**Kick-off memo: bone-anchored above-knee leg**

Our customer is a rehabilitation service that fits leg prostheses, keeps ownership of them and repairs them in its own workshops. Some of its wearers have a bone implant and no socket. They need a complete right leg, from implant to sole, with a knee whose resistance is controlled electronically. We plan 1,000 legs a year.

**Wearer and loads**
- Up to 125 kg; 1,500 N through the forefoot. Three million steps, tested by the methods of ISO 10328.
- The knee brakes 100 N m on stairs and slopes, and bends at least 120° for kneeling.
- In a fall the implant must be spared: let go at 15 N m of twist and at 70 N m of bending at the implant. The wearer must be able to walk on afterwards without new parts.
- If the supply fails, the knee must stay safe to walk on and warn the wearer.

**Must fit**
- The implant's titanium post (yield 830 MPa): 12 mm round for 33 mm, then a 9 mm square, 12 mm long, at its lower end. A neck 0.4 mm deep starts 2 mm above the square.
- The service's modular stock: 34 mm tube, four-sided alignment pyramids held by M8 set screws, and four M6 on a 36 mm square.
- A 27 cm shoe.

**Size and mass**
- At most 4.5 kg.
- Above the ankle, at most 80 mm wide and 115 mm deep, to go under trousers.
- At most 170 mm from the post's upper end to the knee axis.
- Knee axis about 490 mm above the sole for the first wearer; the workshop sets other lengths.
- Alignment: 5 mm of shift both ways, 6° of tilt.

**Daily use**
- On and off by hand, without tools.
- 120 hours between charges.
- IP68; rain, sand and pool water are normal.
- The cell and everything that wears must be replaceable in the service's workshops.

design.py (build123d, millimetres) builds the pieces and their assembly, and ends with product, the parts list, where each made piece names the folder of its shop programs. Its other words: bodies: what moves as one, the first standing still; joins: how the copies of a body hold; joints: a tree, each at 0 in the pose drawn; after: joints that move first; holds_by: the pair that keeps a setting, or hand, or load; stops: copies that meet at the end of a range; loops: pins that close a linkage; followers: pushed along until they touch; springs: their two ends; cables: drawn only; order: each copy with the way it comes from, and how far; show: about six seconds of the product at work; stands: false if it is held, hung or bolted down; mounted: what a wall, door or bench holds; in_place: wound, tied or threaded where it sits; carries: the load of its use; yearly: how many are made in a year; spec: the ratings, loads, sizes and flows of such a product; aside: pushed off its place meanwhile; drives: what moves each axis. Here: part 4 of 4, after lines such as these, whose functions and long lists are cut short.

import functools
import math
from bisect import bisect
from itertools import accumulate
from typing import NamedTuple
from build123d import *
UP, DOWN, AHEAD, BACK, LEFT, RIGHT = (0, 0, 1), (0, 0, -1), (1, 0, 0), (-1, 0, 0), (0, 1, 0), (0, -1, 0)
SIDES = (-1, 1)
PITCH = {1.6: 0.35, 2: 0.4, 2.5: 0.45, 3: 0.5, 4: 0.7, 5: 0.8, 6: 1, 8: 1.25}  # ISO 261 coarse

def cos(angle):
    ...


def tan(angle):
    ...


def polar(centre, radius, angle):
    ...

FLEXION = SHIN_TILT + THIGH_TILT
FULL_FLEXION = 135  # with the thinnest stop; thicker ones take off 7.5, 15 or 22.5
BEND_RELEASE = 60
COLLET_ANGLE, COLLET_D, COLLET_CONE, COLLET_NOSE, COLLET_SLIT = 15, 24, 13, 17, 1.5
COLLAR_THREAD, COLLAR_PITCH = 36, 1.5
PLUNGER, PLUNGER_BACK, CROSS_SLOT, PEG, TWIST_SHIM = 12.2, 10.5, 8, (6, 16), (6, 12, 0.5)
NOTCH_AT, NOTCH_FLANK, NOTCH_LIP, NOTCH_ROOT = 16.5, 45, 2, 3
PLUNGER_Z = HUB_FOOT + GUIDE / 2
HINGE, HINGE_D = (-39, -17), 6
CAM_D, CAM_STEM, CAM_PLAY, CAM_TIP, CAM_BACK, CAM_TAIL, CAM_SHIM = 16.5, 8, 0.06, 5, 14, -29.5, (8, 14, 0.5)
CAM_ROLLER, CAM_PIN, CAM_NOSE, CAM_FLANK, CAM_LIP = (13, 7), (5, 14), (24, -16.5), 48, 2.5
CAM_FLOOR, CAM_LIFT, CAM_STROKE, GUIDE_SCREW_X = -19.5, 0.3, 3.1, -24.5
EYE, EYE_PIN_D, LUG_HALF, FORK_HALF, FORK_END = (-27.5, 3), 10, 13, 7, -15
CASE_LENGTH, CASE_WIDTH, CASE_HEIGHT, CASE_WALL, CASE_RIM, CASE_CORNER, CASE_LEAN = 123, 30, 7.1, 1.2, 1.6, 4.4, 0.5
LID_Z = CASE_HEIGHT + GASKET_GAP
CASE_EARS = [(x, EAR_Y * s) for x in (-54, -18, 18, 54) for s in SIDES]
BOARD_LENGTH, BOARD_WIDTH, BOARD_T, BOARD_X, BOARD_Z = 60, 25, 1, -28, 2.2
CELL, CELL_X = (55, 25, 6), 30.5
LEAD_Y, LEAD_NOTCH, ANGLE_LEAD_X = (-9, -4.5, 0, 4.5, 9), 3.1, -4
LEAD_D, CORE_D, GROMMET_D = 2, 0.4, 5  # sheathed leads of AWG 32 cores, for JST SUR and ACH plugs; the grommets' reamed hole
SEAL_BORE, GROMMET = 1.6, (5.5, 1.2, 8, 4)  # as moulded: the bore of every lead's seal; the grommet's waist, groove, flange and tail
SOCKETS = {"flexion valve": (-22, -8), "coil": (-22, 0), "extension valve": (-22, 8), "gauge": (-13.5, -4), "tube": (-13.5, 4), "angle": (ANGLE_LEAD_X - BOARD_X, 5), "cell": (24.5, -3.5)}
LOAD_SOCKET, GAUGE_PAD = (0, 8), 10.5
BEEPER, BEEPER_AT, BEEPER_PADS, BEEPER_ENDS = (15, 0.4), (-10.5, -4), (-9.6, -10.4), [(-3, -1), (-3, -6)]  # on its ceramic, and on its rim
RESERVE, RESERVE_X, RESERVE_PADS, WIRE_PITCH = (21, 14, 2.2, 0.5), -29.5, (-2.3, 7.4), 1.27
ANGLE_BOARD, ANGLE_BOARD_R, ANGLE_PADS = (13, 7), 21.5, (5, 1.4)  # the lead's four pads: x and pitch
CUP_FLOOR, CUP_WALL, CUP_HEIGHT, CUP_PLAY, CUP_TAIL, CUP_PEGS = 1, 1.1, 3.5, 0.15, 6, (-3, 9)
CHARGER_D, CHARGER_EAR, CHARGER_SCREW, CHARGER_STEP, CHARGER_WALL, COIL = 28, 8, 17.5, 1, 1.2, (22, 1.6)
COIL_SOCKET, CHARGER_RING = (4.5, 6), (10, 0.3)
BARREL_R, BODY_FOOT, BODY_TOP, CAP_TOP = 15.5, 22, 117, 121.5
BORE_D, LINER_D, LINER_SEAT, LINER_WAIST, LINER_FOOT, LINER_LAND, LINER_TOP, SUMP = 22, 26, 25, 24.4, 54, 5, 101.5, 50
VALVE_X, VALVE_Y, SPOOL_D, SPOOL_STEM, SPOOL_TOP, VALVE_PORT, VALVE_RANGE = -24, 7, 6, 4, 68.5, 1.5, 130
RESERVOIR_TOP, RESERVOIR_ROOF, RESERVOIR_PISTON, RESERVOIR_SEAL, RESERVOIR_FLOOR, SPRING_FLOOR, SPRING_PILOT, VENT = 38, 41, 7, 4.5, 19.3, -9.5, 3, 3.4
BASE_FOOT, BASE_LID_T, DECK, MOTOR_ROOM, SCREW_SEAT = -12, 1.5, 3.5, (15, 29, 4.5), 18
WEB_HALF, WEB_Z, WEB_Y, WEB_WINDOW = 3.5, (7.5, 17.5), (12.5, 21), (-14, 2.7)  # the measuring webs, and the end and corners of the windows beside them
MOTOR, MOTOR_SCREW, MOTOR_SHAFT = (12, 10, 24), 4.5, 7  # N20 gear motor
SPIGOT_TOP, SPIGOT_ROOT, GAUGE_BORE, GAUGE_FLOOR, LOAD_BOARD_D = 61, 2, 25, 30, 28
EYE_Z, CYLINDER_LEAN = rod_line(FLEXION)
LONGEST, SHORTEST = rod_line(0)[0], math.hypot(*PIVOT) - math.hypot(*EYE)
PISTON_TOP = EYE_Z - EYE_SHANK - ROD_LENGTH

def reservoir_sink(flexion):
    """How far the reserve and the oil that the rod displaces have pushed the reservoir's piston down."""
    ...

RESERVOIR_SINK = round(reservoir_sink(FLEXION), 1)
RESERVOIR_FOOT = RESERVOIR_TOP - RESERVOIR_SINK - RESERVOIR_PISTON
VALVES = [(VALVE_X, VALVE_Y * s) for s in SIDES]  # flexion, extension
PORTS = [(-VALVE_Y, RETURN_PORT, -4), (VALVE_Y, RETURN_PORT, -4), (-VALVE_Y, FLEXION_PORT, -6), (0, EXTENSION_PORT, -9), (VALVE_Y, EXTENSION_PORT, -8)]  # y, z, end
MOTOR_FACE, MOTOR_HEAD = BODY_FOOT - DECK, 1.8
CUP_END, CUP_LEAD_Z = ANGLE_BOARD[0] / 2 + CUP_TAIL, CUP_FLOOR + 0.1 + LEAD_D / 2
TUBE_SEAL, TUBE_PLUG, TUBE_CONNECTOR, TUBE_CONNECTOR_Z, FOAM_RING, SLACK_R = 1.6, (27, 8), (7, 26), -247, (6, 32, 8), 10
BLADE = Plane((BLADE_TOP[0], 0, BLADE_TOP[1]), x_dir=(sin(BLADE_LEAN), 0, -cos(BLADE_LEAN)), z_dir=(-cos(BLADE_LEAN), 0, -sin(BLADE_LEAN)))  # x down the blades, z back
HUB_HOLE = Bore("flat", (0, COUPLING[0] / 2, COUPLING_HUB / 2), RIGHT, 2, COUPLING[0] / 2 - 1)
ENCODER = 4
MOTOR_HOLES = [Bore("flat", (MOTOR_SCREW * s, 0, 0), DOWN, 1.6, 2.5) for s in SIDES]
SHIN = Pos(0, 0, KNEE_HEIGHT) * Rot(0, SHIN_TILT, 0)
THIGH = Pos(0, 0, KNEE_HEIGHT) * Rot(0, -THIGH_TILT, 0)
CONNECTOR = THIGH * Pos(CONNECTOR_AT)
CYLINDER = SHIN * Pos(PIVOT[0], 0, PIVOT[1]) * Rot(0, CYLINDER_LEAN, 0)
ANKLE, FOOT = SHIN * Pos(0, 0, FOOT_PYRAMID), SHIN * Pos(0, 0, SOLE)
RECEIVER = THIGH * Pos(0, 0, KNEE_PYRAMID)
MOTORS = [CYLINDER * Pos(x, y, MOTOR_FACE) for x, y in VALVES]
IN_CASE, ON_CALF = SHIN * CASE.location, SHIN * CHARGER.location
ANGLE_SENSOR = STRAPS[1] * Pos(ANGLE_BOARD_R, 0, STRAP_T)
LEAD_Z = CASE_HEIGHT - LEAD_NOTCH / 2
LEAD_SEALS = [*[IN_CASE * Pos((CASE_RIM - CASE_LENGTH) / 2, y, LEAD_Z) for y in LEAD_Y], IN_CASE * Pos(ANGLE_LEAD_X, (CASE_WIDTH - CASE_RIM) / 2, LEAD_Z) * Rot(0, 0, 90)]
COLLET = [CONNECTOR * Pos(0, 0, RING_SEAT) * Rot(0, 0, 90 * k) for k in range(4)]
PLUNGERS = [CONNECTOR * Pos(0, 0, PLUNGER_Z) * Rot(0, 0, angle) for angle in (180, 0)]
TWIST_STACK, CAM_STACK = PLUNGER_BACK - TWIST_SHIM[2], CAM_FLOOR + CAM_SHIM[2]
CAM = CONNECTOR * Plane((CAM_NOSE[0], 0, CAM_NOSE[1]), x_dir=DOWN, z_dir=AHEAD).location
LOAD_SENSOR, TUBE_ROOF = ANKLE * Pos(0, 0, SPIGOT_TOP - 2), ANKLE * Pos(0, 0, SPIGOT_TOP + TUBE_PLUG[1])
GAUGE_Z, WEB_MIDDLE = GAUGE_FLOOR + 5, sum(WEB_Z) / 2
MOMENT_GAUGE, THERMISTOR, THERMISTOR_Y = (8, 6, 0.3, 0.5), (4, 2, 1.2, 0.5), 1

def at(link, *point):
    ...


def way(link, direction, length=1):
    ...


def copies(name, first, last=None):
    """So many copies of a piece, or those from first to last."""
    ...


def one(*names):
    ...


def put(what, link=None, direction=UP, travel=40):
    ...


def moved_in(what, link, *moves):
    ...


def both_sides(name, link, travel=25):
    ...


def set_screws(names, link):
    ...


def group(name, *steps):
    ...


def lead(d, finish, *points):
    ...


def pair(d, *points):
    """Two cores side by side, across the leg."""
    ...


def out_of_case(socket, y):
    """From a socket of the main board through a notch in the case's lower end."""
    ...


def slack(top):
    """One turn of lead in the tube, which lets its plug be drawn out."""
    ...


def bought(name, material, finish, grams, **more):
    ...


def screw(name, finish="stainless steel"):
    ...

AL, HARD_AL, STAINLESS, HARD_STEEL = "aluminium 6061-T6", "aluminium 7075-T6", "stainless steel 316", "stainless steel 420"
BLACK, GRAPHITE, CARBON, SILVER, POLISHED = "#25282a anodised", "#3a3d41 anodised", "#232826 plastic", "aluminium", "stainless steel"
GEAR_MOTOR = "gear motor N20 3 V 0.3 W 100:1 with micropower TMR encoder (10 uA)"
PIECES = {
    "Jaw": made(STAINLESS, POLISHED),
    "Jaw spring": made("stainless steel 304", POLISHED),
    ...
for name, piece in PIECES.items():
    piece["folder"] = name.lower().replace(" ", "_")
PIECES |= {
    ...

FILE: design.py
    "Axle screw": screw("ISO7380 M6x12", "blackened steel"), "Stop screw": screw("ISO10642 M3x14", "blackened steel"), "Clamp screw": screw("ISO4762 M5x14", "blackened steel"),
    "Base screw": screw("ISO4762 M4x12"), "Base lid screw": screw("ISO4762 M2.5x6"), "Motor screw": screw("ISO4762 M1.6x4"), "Spool screw": screw("ISO4026 M2x2.5"), "Cover screw": screw("ISO10642 M2x6"),
    "Lid screw": screw("TAPPING 2.2x6"), "Fill screw": screw("ISO7380 M4x6"), "Trunnion screw": screw("ISO4026 M3x6"),
    "Front ankle screw": screw("ISO4026 M8x16"), "Ankle screw": screw("ISO4026 M8x12"), "Blade bolt": screw("ISO10642 M8x35", "blackened steel"), "Toe screw": screw("ISO10642 M5x12"),
    "Spring peg": screw("ISO2338 6x16"), "Hinge pin": screw("ISO2338 6x52"), "Dowel": screw("ISO2338 3x8"),
    "Stop pin": bought("slotted spring pin ISO 8752 1.5x6", "stainless spring steel 301", POLISHED, 0.05),
    "Twist pin": bought("hardened dowel pin ISO 8734 3 m6 x 12", HARD_STEEL, POLISHED, 0.7), "Cam pin": bought("hardened dowel pin ISO 8734 5 m6 x 14", HARD_STEEL, POLISHED, 2.1),
    "Gland seal": {"bought": "ORING 23.5x1.5", "material": "rubber NBR"}, "Rod seal": {"bought": "ORING 9.8x2", "material": "rubber NBR"},
    "Piston seal": {"bought": "ORING 17x1.8", "material": "rubber NBR"}, "Reservoir seal": {"bought": "ORING 18.5x2", "material": "rubber NBR"},
    "Spool seal": {"bought": "ORING 2.4x1", "material": "rubber NBR"}, "Sleeve seal": {"bought": "ORING 8x1", "material": "rubber NBR"},
    "Glide ring": bought("piston glide ring 22x20.2x2.6, pressed out by an O-ring", "PTFE", "dark grey plastic", 0.3, flexible=True),
    "Fill washer": bought("sealing ring DIN 7603 A 4x8x1", "copper", "copper", 0.3),
    "Tube seal": {"bought": "ORING 31x2", "material": "rubber EPDM"},
    "Twist springs": bought("stack of 24 disc springs DIN 2093 12x6.2x0.6, free length 22.8", "stainless spring steel 301", POLISHED, 9),
    "Cam springs": bought("stack of 32 disc springs DIN 2093 16x8.2x0.9, free length 40", "stainless spring steel 301", POLISHED, 33),
    "Twist shim": bought("shim DIN 988 6x12, 0.5 or as the test rig asks", "stainless spring steel 301", POLISHED, 0.3),
    "Cam shim": bought("shim DIN 988 8x14, 0.5 or as the test rig asks", "stainless spring steel 301", POLISHED, 0.4),
    "Needle bearing": bought("sealed drawn cup needle bearing HK1214-RS 12x18x14", "bearing steel 100Cr6", "steel", 10),
    "Thrust washer": bought("polymer thrust washer 12x22x1", "PTFE", "dark grey plastic", 0.4),
    "Pivot bush": bought("flanged plain bush 10x12x7, bronze and PTFE", "phosphor bronze", "bronze", 3),
    "Guide bush": bought("wrapped plain bush 10x12x10, bronze and PTFE", "phosphor bronze", "bronze", 3),
    "Eye bush": bought("wrapped plain bush 10x12x12, bronze and PTFE", "phosphor bronze", "bronze", 3.5),
    "Grommet": bought("sealing grommet with bend relief, IP68, bore 1.6 for a 2 mm lead, hole 5 in 1.5 sheet", "rubber EPDM", "black rubber", 0.15),
    "Lead seal": bought("slit cable grommet, bore 1.6 for a 2 mm lead, for a notch 3.1 wide", "rubber EPDM", "black rubber", 0.05),
    "Wiper": bought("snap-in rod wiper 10x16x4.5", "rubber NBR", "black rubber", 0.7),
    "Lower check valve": bought("check valve insert 5.5 mm, 200 bar", "stainless steel 303", POLISHED, 1),
    "Upper check valve": bought("check valve insert 4 mm, 200 bar", "stainless steel 303", POLISHED, 0.6),
    "Relief valve": bought("relief valve insert 5.5 mm, opens at 160 bar", "stainless steel 303", POLISHED, 1),
    "Upper relief valve": bought("relief valve insert 4 mm, opens at 160 bar", "stainless steel 303", POLISHED, 0.6),
    "Plug": bought("expander sealing plug 4x4", "stainless steel 303", POLISHED, 0.4),
    "Foot plug": bought("expander sealing plug 5x5.5", "stainless steel 303", POLISHED, 0.8),
    "Coupling hub": bought("hub of an Oldham coupling 8x11, bore 3", AL, SILVER, 0.4, threads=[{"male": False, "d": 2, "pitch": PITCH[2], "from": list(HUB_HOLE.at), "to": [0, 1.2, HUB_HOLE.at[2]]}]),
    "Coupling disc": bought("disc of an Oldham coupling 8x11", "acetal (POM)", "black plastic", 0.2),
    "Ring magnet": bought("ring magnet 26x22x2, magnetised across", "neodymium", "nickel", 2.2),
    "Valve motor": bought(GEAR_MOTOR, "steel", "brass", 10, threads=[{"male": False, "d": 1.6, "pitch": PITCH[1.6], "from": list(h.at), "to": [h.at[0], 0, -h.depth]} for h in MOTOR_HOLES]),
    "Motor shaft": bought(GEAR_MOTOR, "steel", "steel", 0.7),
    "Tube connector": bought("sealed in-line plug and socket, keyed, 4 poles, IP68, 7x26", "PA6", "black plastic", 2),
    "Moment gauge": bought("foil strain gauge, full bridge 1 kOhm, encapsulated", "PET", "#b5772e plastic", 0.1),
    "Tube gauge": bought("foil strain gauge, full bridge 1 kOhm, two grids along and two across", "PET", "#b5772e plastic", 0.1),
    "Oil thermistor": bought("NTC thermistor 10 kOhm, encapsulated", "epoxy", "black plastic", 0.05),
    "Beeper": bought("piezo disc 15x0.4, 3 V", "PZT ceramic", "brass", 0.4),
    "Reserve capacitor": bought("flat supercapacitor 220 mF 4.2 V 0.3 Ohm, 21x14x2.2", "aluminium", "aluminium", 0.8),
    "Potting": bought("two-part epoxy potting compound, 0.3 mL", "epoxy", "black plastic", 0.4),
    "Cell": bought("lithium-ion cell 602555, 3.7 V 950 mAh, with protection and thermistor", "aluminium", "aluminium", 21),
    "Cell tape": bought("pull-out adhesive tape 12x0.15 with a tab", "rubber", "#d9d6cc rubber", 0.1),
    "Charging coil": bought("inductive receiver 5 V 1 W, potted to IP68 with coil, ferrite, holding magnet and a sealed socket, 22x1.6", "copper", "copper", 4),
}

INSERTS, VALVE_NAMES = ("Lower check valve", "Relief valve", "Upper check valve", "Upper relief valve"), ((1, "flexion"), (2, "extension"))
COLLAR_LIFT = 2 * COLLAR_PITCH
FULL_BEND = FULL_FLEXION - FLEXION
RESERVOIR_RANGE = [round(RESERVOIR_FLOOR - RESERVOIR_FOOT, 1), RESERVOIR_SINK]


def stride(flexion, flexion_valve, extension_valve, seconds):
    """A moment of the gait; a valve is open at 0, damps the swing up to 29, bears weight from 60 to 79 and is shut from 115."""
    return {"move": {"knee": flexion - FLEXION, "bend release": 0, "reservoir": round(RESERVOIR_SINK - reservoir_sink(flexion), 2), "flexion valve": flexion_valve, "extension valve": extension_valve}, "seconds": seconds}


def open_collet():
    """How far the springs spread the jaws when two turns of the collar have lifted them in their cone."""
    spread, moves = COLLAR_LIFT * tan(COLLET_ANGLE), {}
    for k, place in enumerate(COLLET, 1):
        moves |= {f"Jaw-{k}": way(place, (*polar((0, 0), spread, 45), 0)), f"Jaw spring-{k}": way(place, (spread * cos(45), 0, 0))}
    return moves


product = {
    "name": "Bone-anchored leg prosthesis with a hydraulic microprocessor knee",
    "yearly": 1000,
    "pieces": PIECES,
    "stands": False,
    "mounted": ["Implant post-1"],
    # The collar, the two slides, the two pyramids and the tube's length are set once and clamped, and the foot's blades spring: none of them is given a joint
    "bodies": {
        "implant": one("Implant post", "Pressure ring", "Collar", "Fitting", "Twist springs", "Spring peg", "Retaining disc")
                   + [copy for name in ("Jaw", "Jaw spring", "Ring screw", "Disc screw") for copy in copies(name, 4)] + copies("Slide washer", 2),
        "right plunger": one("Plunger", "Twist pin", "Twist shim"),
        "left plunger": ["Plunger-2", "Twist pin-2", "Twist shim-2"],
        "right roller": ["Twist roller-1"],
        "left roller": ["Twist roller-2"],
        "connector": one("Housing", "Notched ring", "Cam wall", "Front lock screw", "Rear lock screw", "Right side plate", "Left side plate", "Hinge pin") + copies("Wall screw", 2) + copies("Plate screw", 6),
        "thigh": one("Swing plate", "Cam shim", "Cam springs", "Guide screw", "Slider", "Pyramid receiver", "Knee head", "Bearing spacer", "Ring magnet", "Eye pin")
                 + copies("Slide block", 2) + copies("Needle bearing", 2) + [copy for name in ("Upper bolt", "Lower bolt", "Slide screw", "Pyramid screw") for copy in copies(name, 4)],
        "cam": one("Cam", "Cam pin"),
        "cam roller": one("Cam roller"),
        "shin": one("Frame", "Axle", "Stop bridge", "Flexion stop", "Clamp sleeve", "Case", "Case gasket", "Case lid", "Main board", "Cell tape", "Cell", "Potting cup", "Angle board", "Potting",
                    "Charging cover", "Charging coil", "Tube", "Tube plug", "Tube seal",
                    "Tube connector", "Foam ring", "Tube receiver", "Load board", "Front ankle screw", "Foot adapter", "Front blade", "Rear blade", "Blade clamp", "Sole blade", "Heel wedge", "Foot shell")
                + copies("Ankle screw", 3) + copies("Lid screw", len(CASE_EARS)) + copies("Lead seal", len(LEAD_SEALS)) + ["Grommet-3", "Beeper-1", "Reserve capacitor-1"]
                + [copy for name in ("Thrust washer", "Axle insert", "Axle cap", "Axle screw", "Pivot insert", "Pivot bush", "Pivot cap", "Stop screw", "Clamp screw", "Cover screw", "Tube gauge",
                                     "Cheek strap", "Blade bolt", "Toe screw") for copy in copies(name, 2)],
        "cylinder": one("Cylinder body", "Liner", *INSERTS, "Fill screw", "Fill washer", "Gland", "Gland seal", "Rod seal", "Guide bush", "Wiper", "Extension buffer",
                        "Reservoir spring", "Cylinder base", "Base lid", "Moment gauge", "Oil thermistor")
                    + copies("Plug", len(PORTS)) + copies("Base screw", 4) + copies("Base lid screw", 4) + copies("Motor screw", 4)
                    + [copy for name in ("Foot plug", "Valve sleeve", "Sleeve seal", "Pivot pin", "Trunnion screw", "Dowel", "Valve motor", "Grommet") for copy in copies(name, 2)],
        "rod": one("Piston rod", "Piston", "Piston seal", "Glide ring", "Rod eye", "Eye bush"),
        "reservoir": one("Reservoir piston", "Reservoir seal"),
        **{f"{valve} spool": [f"{name}-{k}" for name in ("Spool", "Stop pin", "Spool seal", "Coupling disc", "Motor shaft")]
                             + copies("Coupling hub", 2 * k - 1, 2 * k) + copies("Spool screw", 2 * k - 1, 2 * k) for k, valve in VALVE_NAMES},
    },
    # Screws, rod ends and gland are set with threadlocker. Cylinder base, base lid and charging cover lie in flange sealant.
    # Both releases and the collet are packed with waterproof grease. Faces that are bonded are blasted first, and the frame's are treated with plasma.
    "joins": [
        ["Clamp sleeve-1", "Tube-1", "clamp"],
        *[[a, b, "press"] for b, several in {
            "Housing-1": ["Hinge pin-1"], "Cam-1": ["Cam pin-1"],
            **{f"{holder}-{k}": [f"{pin}-{k}"] for holder, pin in (("Plunger", "Twist pin"), ("Spool", "Stop pin"), ("Pivot insert", "Pivot bush")) for k in (1, 2)},
            "Knee head-1": copies("Needle bearing", 2) + ["Eye pin-1"],
            "Cylinder body-1": one("Liner", *INSERTS) + copies("Plug", len(PORTS)) + copies("Foot plug", 2) + copies("Valve sleeve", 2),
            "Cylinder base-1": copies("Pivot pin", 2) + copies("Dowel", 2),
            "Gland-1": ["Guide bush-1"], "Rod eye-1": ["Eye bush-1"], "Foam ring-1": one("Tube", "Tube connector")}.items() for a in several],
        *[[a, b, "glue"] for b, several in {
            "Frame-1": copies("Cheek strap", 2) + copies("Axle insert", 2) + copies("Pivot insert", 2) + copies("Pivot cap", 2) + one("Clamp sleeve", "Stop bridge"),
            "Cheek strap-1": ["Axle insert-1"], "Cheek strap-2": ["Axle insert-2", "Potting cup-1"], "Potting-1": one("Potting cup", "Angle board"),
            "Knee head-1": ["Ring magnet-1"], "Gland-1": ["Extension buffer-1"],
            "Cylinder base-1": one("Moment gauge", "Oil thermistor"), "Case-1": ["Cell tape-1"], "Cell tape-1": ["Cell-1"], "Case lid-1": one("Case gasket", "Beeper", "Reserve capacitor"), "Charging cover-1": ["Charging coil-1"],
            "Tube receiver-1": one("Tube", "Load board") + copies("Tube gauge", 2), "Tube-1": ["Tube plug-1"], "Sole blade-1": ["Heel wedge-1"]}.items() for a in several],
    ],

    "joints": [
        {"name": "twist release", "type": "hinge", "on": "implant", "moves": "connector", "at": at(CONNECTOR, 0, 0, 0), "axis": way(CONNECTOR, UP), "holds_by": ["Twist roller-1", "Notched ring-1"]},
        *[{"name": name, "type": "slide", "on": "implant", "moves": name, "at": at(CONNECTOR, 0, PLUNGER_BACK * s, PLUNGER_Z), "axis": [0, s, 0], "range": [-1.6, 0.05]}
          for name, s in zip(("right plunger", "left plunger"), SIDES)],
        *[{"name": f"{side} roller", "type": "hinge", "on": f"{side} plunger", "moves": f"{side} roller", "at": at(place, 0, NOTCH_AT, 0), "axis": way(CONNECTOR, UP)}
          for side, place in zip(("right", "left"), PLUNGERS)],
        {"name": "bend release", "type": "hinge", "on": "connector", "moves": "thigh", "at": at(CONNECTOR, HINGE[0], 0, HINGE[1]), "axis": LEFT, "range": [0, BEND_RELEASE],
         "holds_by": ["Cam roller-1", "Cam wall-1"]},
        {"name": "cam", "type": "slide", "on": "thigh", "moves": "cam", "at": at(CONNECTOR, CAM_NOSE[0], 0, CAM_NOSE[1]), "axis": way(CONNECTOR, AHEAD), "range": [-CAM_STROKE, CAM_LIFT]},
        {"name": "cam roller", "type": "hinge", "on": "cam", "moves": "cam roller", "at": at(CAM, 0, 0, 0), "axis": LEFT},
        {"name": "knee", "type": "hinge", "on": "thigh", "moves": "shin", "at": at(SHIN, 0, 0, 0), "axis": LEFT, "range": [-FLEXION, FULL_BEND],
         "after": {"bend release": 0}, "holds_by": ["Glide ring-1", "Liner-1"]},  # the oil behind the shut valves holds it, not the seal's friction
        {"name": "cylinder pivot", "type": "hinge", "on": "shin", "moves": "cylinder", "at": at(CYLINDER, 0, 0, 0), "axis": LEFT},
        {"name": "piston", "type": "slide", "on": "cylinder", "moves": "rod", "at": at(CYLINDER, 0, 0, PISTON_TOP), "axis": way(CYLINDER, UP), "range": [round(SHORTEST - EYE_Z - 0.1, 1), round(LONGEST - EYE_Z + 0.1, 1)]},
        {"name": "reservoir", "type": "slide", "on": "cylinder", "moves": "reservoir", "at": at(CYLINDER, 0, 0, RESERVOIR_FOOT), "axis": way(CYLINDER, UP), "range": RESERVOIR_RANGE, "holds_by": "load"},
        *[{"name": f"{name} valve", "type": "hinge", "on": "cylinder", "moves": f"{name} spool", "at": at(place, 0, 0, 0), "axis": way(CYLINDER, UP), "range": [0, VALVE_RANGE]}
          for name, place in zip(("flexion", "extension"), MOTORS)],
    ],
    "loops": [{"between": ["rod", "thigh"], "at": at(THIGH, EYE[0], 0, EYE[1]), "axis": LEFT}],
    "followers": [{"joint": "right plunger", "between": ["Twist roller-1", "Notched ring-1"], "toward": 1}, {"joint": "left plunger", "between": ["Twist roller-2", "Notched ring-1"], "toward": 1},
                  {"joint": "cam", "between": ["Cam roller-1", "Cam wall-1"], "toward": 1}],
    "stops": [
        {"joint": "bend release", "at": 0, "between": ["Swing plate-1", "Cam wall-1"]}, {"joint": "bend release", "at": BEND_RELEASE, "between": ["Swing plate-1", "Housing-1"]},
        {"joint": "knee", "at": -FLEXION, "between": ["Piston-1", "Extension buffer-1"]}, {"joint": "knee", "at": FULL_BEND, "between": ["Knee head-1", "Flexion stop-1"]},
        {"joint": "reservoir", "at": RESERVOIR_RANGE[0], "between": ["Reservoir piston-1", "Cylinder base-1"]},
        {"joint": "reservoir", "at": RESERVOIR_RANGE[1], "between": ["Reservoir piston-1", "Cylinder body-1"]},
        *[{"joint": f"{name} valve", "at": end, "between": [f"Stop pin-{k}", f"Valve sleeve-{k}"]} for k, name in VALVE_NAMES for end in (0, VALVE_RANGE)],
    ],
    "springs": [
        {"copy": "Twist springs-1", "from": ["right plunger", at(CONNECTOR, 0, -TWIST_STACK, PLUNGER_Z)], "to": ["left plunger", at(CONNECTOR, 0, TWIST_STACK, PLUNGER_Z)]},
        {"copy": "Cam springs-1", "from": ["thigh", at(CONNECTOR, CAM_STACK, 0, CAM_NOSE[1])], "to": ["cam", at(CONNECTOR, CAM_BACK, 0, CAM_NOSE[1])]},
        {"copy": "Reservoir spring-1", "from": ["cylinder", at(CYLINDER, 0, 0, SPRING_FLOOR)], "to": ["reservoir", at(CYLINDER, 0, 0, RESERVOIR_FOOT)]},
    ],
    # The wearer moves the knee, and only the two valves are driven. At 145 bar the piston's 380 mm2 brake 150 N m near straight and 100 N m at 60 degrees;
    # the crank passes its dead centre at 95 degrees, and from there the extension valve meters further bending.
    # A balanced spool takes about 0.012 N m, most of it for its O-ring.
    "drives": [{"joint": f"{name} valve", "by": [f"Valve motor-{k}", f"Motor shaft-{k}"], "rated": 0.017, "peak": 0.07, "speed": 675} for k, name in VALVE_NAMES],
    # Supply: cell 3.7 V with its thermistor, three cores to J7; through the fuse F1 (1.5 A) and the diode D1 it feeds the motor drivers U3 and U7 (1 A in all) and the regulator U5.
    # Its 3.0 V rail feeds processor, inertial unit, angle sensor and the valves' encoders; Q1 ramps it onto the gauges (10 mA) only while the leg moves, so four hours' walking take 170 mAh a day.
    # Reserve: 220 mF behind D2, two cores to C12. If the cell's protection or F1 opens, U1 sees it within 20 ms; the reserve's 0.5 J set both valves (0.15 J) and sound the beeper.
    # Charging: receiver 5 V, 0.2 A, two cores to J2 and the charger U4. Valve motors (0.5 A at stall) and their encoders: U3, U7 and U1, six cores to J1 and eight to J3.
    # J3's other two feed the flexion motor from a second bridge of U7, which is off unless J1's lead fails; then it drives the flexion spool to its shut stop.
    # An eight-pole plug doesn't enter J1, so the valves' leads can't be exchanged.
    # Moment gauge and oil thermistor: amplifier U6 and U1, five cores to J4. Tube gauges: two amplifiers on the load board, four cores to J5. Angle sensor: an I2C bus of its own, four cores to J6.
    # The tube's lead ends in a JST SUR plug (pitch 0.8, pushed in from the side), the angle sensor's in a JST ACH plug (pitch 1.2, pressed in from above), so they can't be swapped.
    # Beeper: U1, two cores to BZ1; it warns of a low cell, a lost supply, hot oil and a valve that doesn't answer.
    # The encoders are never switched off, and their counts are kept through rest and reset. The spools seek their stops only on the charger, with the leg off, at a quarter of the stall current, the flexion spool through each lead in turn.
    # There is no stop button: on a low cell or a lost supply the valves are set to damped flexion and free extension, and the drivers are put to sleep.
    "cables": [
        *[lead(LEAD_D, "black rubber", *out_of_case(f"{name} valve", notch), ("shin", SHIN, (13, notch, -186), (-0.4, 0, -1)), ("shin", SHIN, (-8, y * 1.15, -198), BACK),
               ("cylinder", CYLINDER, (x, y, BASE_FOOT - 7), UP), ("cylinder", MOTORS[k], (0, 0, -MOTOR[2] - ENCODER), UP))
          for k, (name, notch, (x, y)) in enumerate(zip(("flexion", "extension"), LEAD_Y[::4], VALVES))],
        *[lead(CORE_D, finish, ("cylinder", CYLINDER, (x, VALVE_Y - LEAD_D / 2, BASE_FOOT + 1.7), RIGHT), ("cylinder", CYLINDER, (x, 0, BASE_FOOT + 1.7), RIGHT),
               ("cylinder", CYLINDER, (x, 2 - VALVE_Y, MOTOR_FACE - MOTOR[2] - ENCODER), UP))  # from the extension valve's lead to the flexion motor
          for x, finish in ((VALVE_X - 0.3, "red rubber"), (VALVE_X + 0.3, "black rubber"))],
        lead(LEAD_D, "black rubber", *out_of_case("gauge", LEAD_Y[1]), ("shin", SHIN, (19, LEAD_Y[1], -170), DOWN), ("shin", SHIN, (16, LEAD_Y[1], -175), BACK),
             ("cylinder", CYLINDER, (BARREL_R + 1.3, LEAD_Y[1], -4), UP), ("cylinder", CYLINDER, (BARREL_R + 1.3, LEAD_Y[1], 4), UP),
             ("cylinder", CYLINDER, (BARREL_R + 0.5, -14, WEB_MIDDLE), (-0.4, -1, 0)), ("cylinder", CYLINDER, (WEB_HALF + 0.6, -WEB_Y[1] - 0.8, WEB_MIDDLE), BACK)),
        *pair(CORE_D, ("cylinder", CYLINDER, (BARREL_R + 1, LEAD_Y[1] + 1, 0), (0, 1, 1)), ("cylinder", CYLINDER, (BARREL_R + 0.6, THERMISTOR_Y, WEB_MIDDLE - 2), UP)),
        lead(LEAD_D, "black rubber", *out_of_case("coil", LEAD_Y[2]), ("shin", SHIN, (14, -1, -186), (-1, 0, -1)), ("shin", SHIN, (-12, -3, -192), (-1, 0, -0.2)),
             ("shin", ON_CALF, (0, 0, -14), UP), ("shin", ON_CALF, (0, 0, -CHARGER_WALL - COIL[1] - COIL_SOCKET[1]), UP)),
        lead(LEAD_D, "black rubber", *out_of_case("tube", LEAD_Y[3]), ("shin", SHIN, (14, 2, -186), (-0.2, -0.2, -1)), *slack(TUBE_CONNECTOR_Z + TUBE_CONNECTOR[1] + 18),
             ("shin", SHIN, (0, 0, TUBE_CONNECTOR_Z + TUBE_CONNECTOR[1]), DOWN)),
        lead(LEAD_D, "black rubber", ("shin", SHIN, (0, 0, TUBE_CONNECTOR_Z), DOWN), *slack(TUBE_CONNECTOR_Z - 5), ("shin", TUBE_ROOF, (0, 0, BASE_LID_T + GROMMET[3]), DOWN),
             ("shin", TUBE_ROOF, (0, 0, -1), DOWN), ("shin", LOAD_SENSOR, (*LOAD_SOCKET, BOARD_T + 1), LEFT)),
        lead(LEAD_D, "black rubber", ("shin", IN_CASE, (ANGLE_LEAD_X, SOCKETS["angle"][1] + 1, LEAD_Z - 1.3), LEFT), ("shin", IN_CASE, (ANGLE_LEAD_X, CASE_WIDTH / 2 - 2.5, LEAD_Z), LEFT),
             ("shin", IN_CASE, (ANGLE_LEAD_X, CASE_WIDTH / 2 + 1, LEAD_Z), LEFT), ("shin", SHIN, (19, 23, -92), UP), ("shin", SHIN, (10, 23.7, -55), (-0.2, 0, 1)),
             ("shin", ANGLE_SENSOR, (CUP_END + 2 * CUP_WALL, 0, CUP_LEAD_Z), BACK), ("shin", ANGLE_SENSOR, (ANGLE_BOARD[0] / 2 + 0.5, 0, CUP_LEAD_Z), BACK)),
        *[lead(CORE_D, finish, ("shin", IN_CASE, (BOARD_X + BEEPER_PADS[0] + WIRE_PITCH / 2 * s, BEEPER_PADS[1], BOARD_Z + BOARD_T), UP),
               ("shin", IN_CASE, (BOARD_X + BEEPER_PADS[0] + 4, BEEPER_PADS[1] - CORE_D * s, LID_Z - 2), AHEAD), ("shin", IN_CASE, (RESERVE_X + RESERVE[0] / 2, BEEPER_PADS[1] - CORE_D * s, LID_Z - 1), AHEAD),
               ("shin", IN_CASE, (BEEPER_AT[0] + x, BEEPER_AT[1] + y, LID_Z - BEEPER[1] - CORE_D / 2), AHEAD)) for s, finish, (x, y) in zip(SIDES, ("red rubber", "black rubber"), BEEPER_ENDS)],
        *[lead(0.6, finish, ("shin", IN_CASE, (BOARD_X + RESERVE_PADS[0], RESERVE_PADS[1] + WIRE_PITCH / 2 * s, BOARD_Z + BOARD_T), UP),
               ("shin", IN_CASE, (RESERVE_X + 2 * s, RESERVE[1] / 2 + 2.5, LID_Z - 2.6), UP),
               ("shin", IN_CASE, (RESERVE_X + 4 * s, RESERVE[1] / 2, LID_Z - RESERVE[2] / 2), RIGHT)) for s, finish in zip(SIDES, ("red rubber", "black rubber"))],
        *[lead(1, finish, *[("shin", IN_CASE, (x, SOCKETS["cell"][1] + y, BOARD_Z + 2), BACK) for x in (CELL_X - CELL[0] / 2, BOARD_X + SOCKETS["cell"][0] + 2)])
          for y, finish in ((-1.2, "red rubber"), (0, "grey rubber"), (1.2, "black rubber"))],
        *[core for s in SIDES for y in (-1.2, 1.2) for core in pair(CORE_D, ("shin", ANKLE, ((GAUGE_BORE / 2 - 0.7) * s, y, GAUGE_Z + 7), UP), ("shin", LOAD_SENSOR, (GAUGE_PAD * s, y, 0), UP))],
    ],
    # The hydraulic unit is filled with oil under vacuum, and bled, at its fill screw; the oil is not drawn
    # The leads are plugged into the main board on the bench, before the lid goes on. The case goes in behind the bridge, and hydraulic unit and angle sensor follow on their leads.
    # The trunnions' set screws are turned through the clamp sleeve's bore, with the cylinder swung upright.
    # The leads of coil and tube are plugged at their far ends afterwards. Last, the post is pushed into the open collet, and the collar is screwed down.
    "order": [
        put("Frame-1"),
        put("Clamp sleeve-1", SHIN, DOWN),
        *[step for k, s in zip((1, 2), SIDES) for step in (
            group(f"pivot {k}", put(f"Pivot insert-{k}"), put(f"Pivot bush-{k}", SHIN, (0, -s, 0), 10)),
            moved_in(f"@pivot {k}", SHIN, (0, -9 * s, 0), (0, 0, 200)),
            group(f"strap {k}", put(f"Cheek strap-{k}"), put(f"Axle insert-{k}", SHIN, (0, -s, 0), 10)),
            moved_in(f"@strap {k}", SHIN, (0, -9 * s, 0), (0, 0, 80)))],
        put("Stop bridge-1", SHIN, UP, 50),
        group("hydraulic unit",
              put("Cylinder body-1"),
              put(one(*INSERTS), CYLINDER, DOWN),
              put(copies("Foot plug", 2), CYLINDER, DOWN, 10),
              put(copies("Plug", len(PORTS)), CYLINDER, BACK, 10),
              *[step for k, name in VALVE_NAMES for step in (
                  group(f"{name} valve", put(f"Valve sleeve-{k}"), put(f"Sleeve seal-{k}", CYLINDER, DOWN, 6),
                        group(f"{name} spool", put(f"Spool-{k}"), put(f"Spool seal-{k}", CYLINDER, DOWN, 10), put(f"Stop pin-{k}", CYLINDER, LEFT, 8)),
                        put(f"@{name} spool", CYLINDER, UP, 45), put(f"Coupling hub-{2 * k}", CYLINDER, DOWN, 8), put(f"Spool screw-{2 * k}", CYLINDER, AHEAD, 5)),
                  put(f"@{name} valve", CYLINDER, DOWN, 50))],
              put("Liner-1", CYLINDER, UP, 70),
              group("piston", put("Piston-1"), put("Piston seal-1", CYLINDER, DOWN, 10), put("Glide ring-1", CYLINDER, DOWN, 10), put("Piston rod-1", CYLINDER, UP, 15)),
              put("@piston", CYLINDER, UP, 55),
              group("gland", put("Gland-1"), put("Rod seal-1", CYLINDER, UP, 15), put("Wiper-1", CYLINDER, UP, 10), put("Guide bush-1", CYLINDER, DOWN, 15),
                    put("Gland seal-1", CYLINDER, DOWN, 10), put("Extension buffer-1", CYLINDER, DOWN, 10)),
              put("@gland", CYLINDER, UP, 60),
              group("eye", put("Rod eye-1"), put("Eye bush-1", CYLINDER, RIGHT, 20)),
              put("@eye", CYLINDER, UP, 15),
              group("reservoir piston", put("Reservoir piston-1"), put("Reservoir seal-1", CYLINDER, UP, 10)),
              put("@reservoir piston", CYLINDER, DOWN, 20),
              group("servo base", put("Cylinder base-1"), put(copies("Dowel", 2), CYLINDER, UP, 10), put("Moment gauge-1", CYLINDER, RIGHT, 10), put("Oil thermistor-1", CYLINDER, AHEAD, 10),
                    *[put([f"Valve motor-{k}", f"Motor shaft-{k}"], CYLINDER, DOWN, 45) for k in (1, 2)], put(copies("Motor screw", 4), CYLINDER, UP, 20),
                    *[step for k in (2, 1) for step in (put(f"Coupling hub-{2 * k - 1}", CYLINDER, UP, 8), put(f"Spool screw-{2 * k - 1}", CYLINDER, LEFT, 3), put(f"Coupling disc-{k}", CYLINDER, UP, 8))],
                    put("Reservoir spring-1", CYLINDER, UP)),
              put("@servo base", CYLINDER, DOWN, 50),
              put(copies("Base screw", 4), CYLINDER, DOWN, 50),
              group("lid", put("Base lid-1"), put(copies("Grommet", 2), CYLINDER, DOWN, 10)),
              put("@lid", CYLINDER, DOWN, 10),
              put(copies("Base lid screw", 4), CYLINDER, DOWN, 10),
              put("Fill washer-1", CYLINDER, BACK, 10), put("Fill screw-1", CYLINDER, BACK, 10)),
        group("electronics", put("Case-1"), put(one("Main board", "Cell tape"), IN_CASE, UP, 20), put("Cell-1", IN_CASE, UP, 20), put(copies("Lead seal", len(LEAD_SEALS)), IN_CASE, UP, 8),
              group("case lid", put("Case lid-1"), put(one("Case gasket", "Beeper", "Reserve capacitor"), IN_CASE, DOWN, 10)),
              put("@case lid", IN_CASE, UP, 20), put(copies("Lid screw", len(CASE_EARS)), IN_CASE, UP, 12)),
        moved_in("@electronics", SHIN, (0, 0, 4), (-17, 0, 0), (0, 0, 200)),
        put("@hydraulic unit", SHIN, UP, 200),
        group("angle sensor", put("Potting cup-1"), put("Angle board-1", ANGLE_SENSOR, UP, 6), put("Potting-1") | {"in_place": "poured"}),
        moved_in("@angle sensor", SHIN, (0, -6, 0), (0, 0, 55)),
        moved_in("Flexion stop-1", SHIN, (-14, 0, 0), (0, 0, 55)),
        put(copies("Stop screw", 2), SHIN, AHEAD, 20),
        group("charger", put("Charging cover-1"), put("Charging coil-1", ON_CALF, DOWN, 15)),
        put("@charger", ON_CALF, UP, 20),
        put(copies("Cover screw", 2), ON_CALF, UP, 15),
        *both_sides("Pivot pin", SHIN), {"put": copies("Trunnion screw", 2), "path": [way(CYLINDER, DOWN, 10), way(SHIN, DOWN, 90)]}, *both_sides("Pivot cap", SHIN, 10),
        group("head", put("Knee head-1"), put("Bearing spacer-1", THIGH, RIGHT), *both_sides("Needle bearing", THIGH), put("Ring magnet-1", THIGH, LEFT, 10)),
        put("@head", THIGH, UP),
        put(copies("Thrust washer", 2), SHIN, UP, 30),
        put("Axle-1", SHIN, RIGHT, 70),
        *both_sides("Axle cap", SHIN, 10), *both_sides("Axle screw", SHIN),
        put("Eye pin-1", THIGH, RIGHT, 55),
        group("sensor tube", put("Tube receiver-1"), put(copies("Tube gauge", 2), SHIN, UP, 45), put("Load board-1", SHIN, UP, 10), put("Tube seal-1", SHIN, UP, 50),
              put("Tube-1", SHIN, UP, 45), group("tube plug", put("Tube plug-1"), put("Grommet-3", SHIN, UP, 10)), put("@tube plug", SHIN, UP, 85),
              group("tube lead", put("Tube connector-1"), put("Foam ring-1", SHIN, DOWN, 15)), put("@tube lead", SHIN, UP, 60)),
        put("@sensor tube", SHIN, DOWN, 70),
        put(copies("Clamp screw", 2), SHIN, RIGHT, 25),
        group("foot", put("Foot adapter-1"), put("Front blade-1", FOOT * BLADE.location, UP, 10), put("Rear blade-1", FOOT, (-1, 0, -1), 15), put("Blade clamp-1", FOOT * BLADE.location, UP, 15),
              put(copies("Blade bolt", 2), FOOT * BLADE.location, UP, 35), put("Heel wedge-1", FOOT, DOWN, 35), put("Sole blade-1", FOOT, DOWN, 15), put(copies("Toe screw", 2), FOOT, DOWN, 20),
              put("Foot shell-1", FOOT, (1, 0, -0.45), 240)),
        put("@foot", SHIN, DOWN, 25),
        *set_screws(["Front ankle screw-1", *copies("Ankle screw", 3)], ANKLE),
        group("lower adapter", put("Pyramid receiver-1"), put("Slide block-2", THIGH, UP, 10), put(copies("Lower bolt", 4), THIGH, UP, 25), put("Slider-1", THIGH, RIGHT, 45)),
        put("@lower adapter", THIGH, UP, 25),
        *set_screws(copies("Pyramid screw", 4), RECEIVER),
        put(copies("Slide screw", 3, 4), THIGH, BACK, 20),
        group("connector",
              put("Housing-1"), put("Notched ring-1", THIGH, UP, 20),
              group("twist unit", put("Fitting-1"), put("Slide washer-2", THIGH, DOWN, 20), put("Twist springs-1", THIGH, DOWN, 20), put("Spring peg-1", THIGH, RIGHT, 45), *both_sides("Twist shim", THIGH),
                    *[step for k, s in zip((1, 2), SIDES) for step in (
                        group(f"plunger {k}", put(f"Plunger-{k}"), put(f"Twist roller-{k}", THIGH, (0, s, 0), 12), put(f"Twist pin-{k}", THIGH, UP, 15)), put(f"@plunger {k}", THIGH, (0, s, 0), 25))]),
              put("@twist unit", THIGH, UP, 25),
              put("Slide washer-1", THIGH, DOWN, 20), put("Retaining disc-1", THIGH, DOWN, 20), put(copies("Disc screw", 4), THIGH, DOWN, 20),
              group("swing unit", put("Swing plate-1"),
                    group("cam", put("Cam-1"), put("Cam roller-1", THIGH, AHEAD, 20), put("Cam pin-1", THIGH, RIGHT, 20), put("Cam springs-1", THIGH, BACK, 50), put("Cam shim-1", THIGH, BACK, 15)),
                    put("@cam", THIGH, AHEAD, 65), put("Guide screw-1", THIGH, DOWN, 20)),
              put("@swing unit", THIGH, DOWN, 30), put("Hinge pin-1", THIGH, RIGHT, 60),
              put("Cam wall-1", THIGH, AHEAD, 20), put(copies("Wall screw", 2), THIGH, AHEAD, 25), put("Front lock screw-1", THIGH, AHEAD, 20), put("Rear lock screw-1", THIGH, BACK, 20),
              put("Right side plate-1", THIGH, RIGHT, 15), put("Left side plate-1", THIGH, LEFT, 15),
              put(copies("Plate screw", 3), THIGH, RIGHT, 15), put(copies("Plate screw", 4, 6), THIGH, LEFT, 15),
              put("Slide block-1", THIGH, DOWN, 25), put(copies("Upper bolt", 4), THIGH, DOWN, 30)),
        put("@connector", THIGH, AHEAD, 90),
        put(copies("Slide screw", 2), THIGH, RIGHT, 20),
        group("collar", put("Collar-1"),
              group("collet", put("Jaw-1"), put("Jaw spring-2", THIGH, BACK, 8), put("Jaw-2", THIGH, BACK, 10), put(["Jaw spring-1", "Jaw spring-3"], THIGH, RIGHT, 8),
                    group("half collet", put("Jaw-3"), put("Jaw spring-4", THIGH, AHEAD, 8), put("Jaw-4", THIGH, AHEAD, 10)), put("@half collet", THIGH, RIGHT, 10)),
              put("@collet", THIGH, UP, 20), put("Pressure ring-1", THIGH, UP, 10), put(copies("Ring screw", 4), THIGH, UP, 15),
              put("Implant post-1", THIGH, UP, 40) | {"aside": open_collet()}),
        put("@collar", THIGH, UP, 40),
    ],
    "show": [
        stride(70, 72, 5, 0.6), stride(0, 72, 20, 0.6), stride(15, 76, 26, 0.35), stride(2, 5, 26, 0.35), stride(60, 20, 0, 0.5), stride(0, 72, 23, 0.5), stride(0, VALVE_RANGE, 0, 0.2), stride(0, 64, 0, 0.1),
        stride(FULL_FLEXION, 64, 0, 1), stride(FLEXION, 0, 0, 0.7),
        {"move": {"bend release": 35}, "seconds": 0.45}, {"move": {"bend release": 0}, "seconds": 0.45},
        {"move": {"twist release": 45}, "seconds": 0.45}, {"move": {"twist release": 0}, "seconds": 0.45},
    ],
    "carries": [{"on": ["Sole blade-1"], "newtons": 1500, "way": way(SHIN, UP)}],
    "spec": {"grams": 3700, "volts": 3.7, "watts": 0.026, "run_hours": 120, "ip": 68,
             "loads": [{"in": "Cylinder body-1", "bar": 145}, {"joint": "knee", "newton_metres": 100}],
             "flows": [{"of": "oil", "bar": 145, "in": at(CYLINDER, 8, 0, z), "out": at(CYLINDER, 0, 0, RESERVOIR_TOP + 2), "open": {valve: 0}, "shut": {valve: VALVE_RANGE}, "bore": 1.2}
                       for valve, z in (("flexion valve", LINER_FOOT + 5), ("extension valve", PISTON_TOP + 5))]},
}
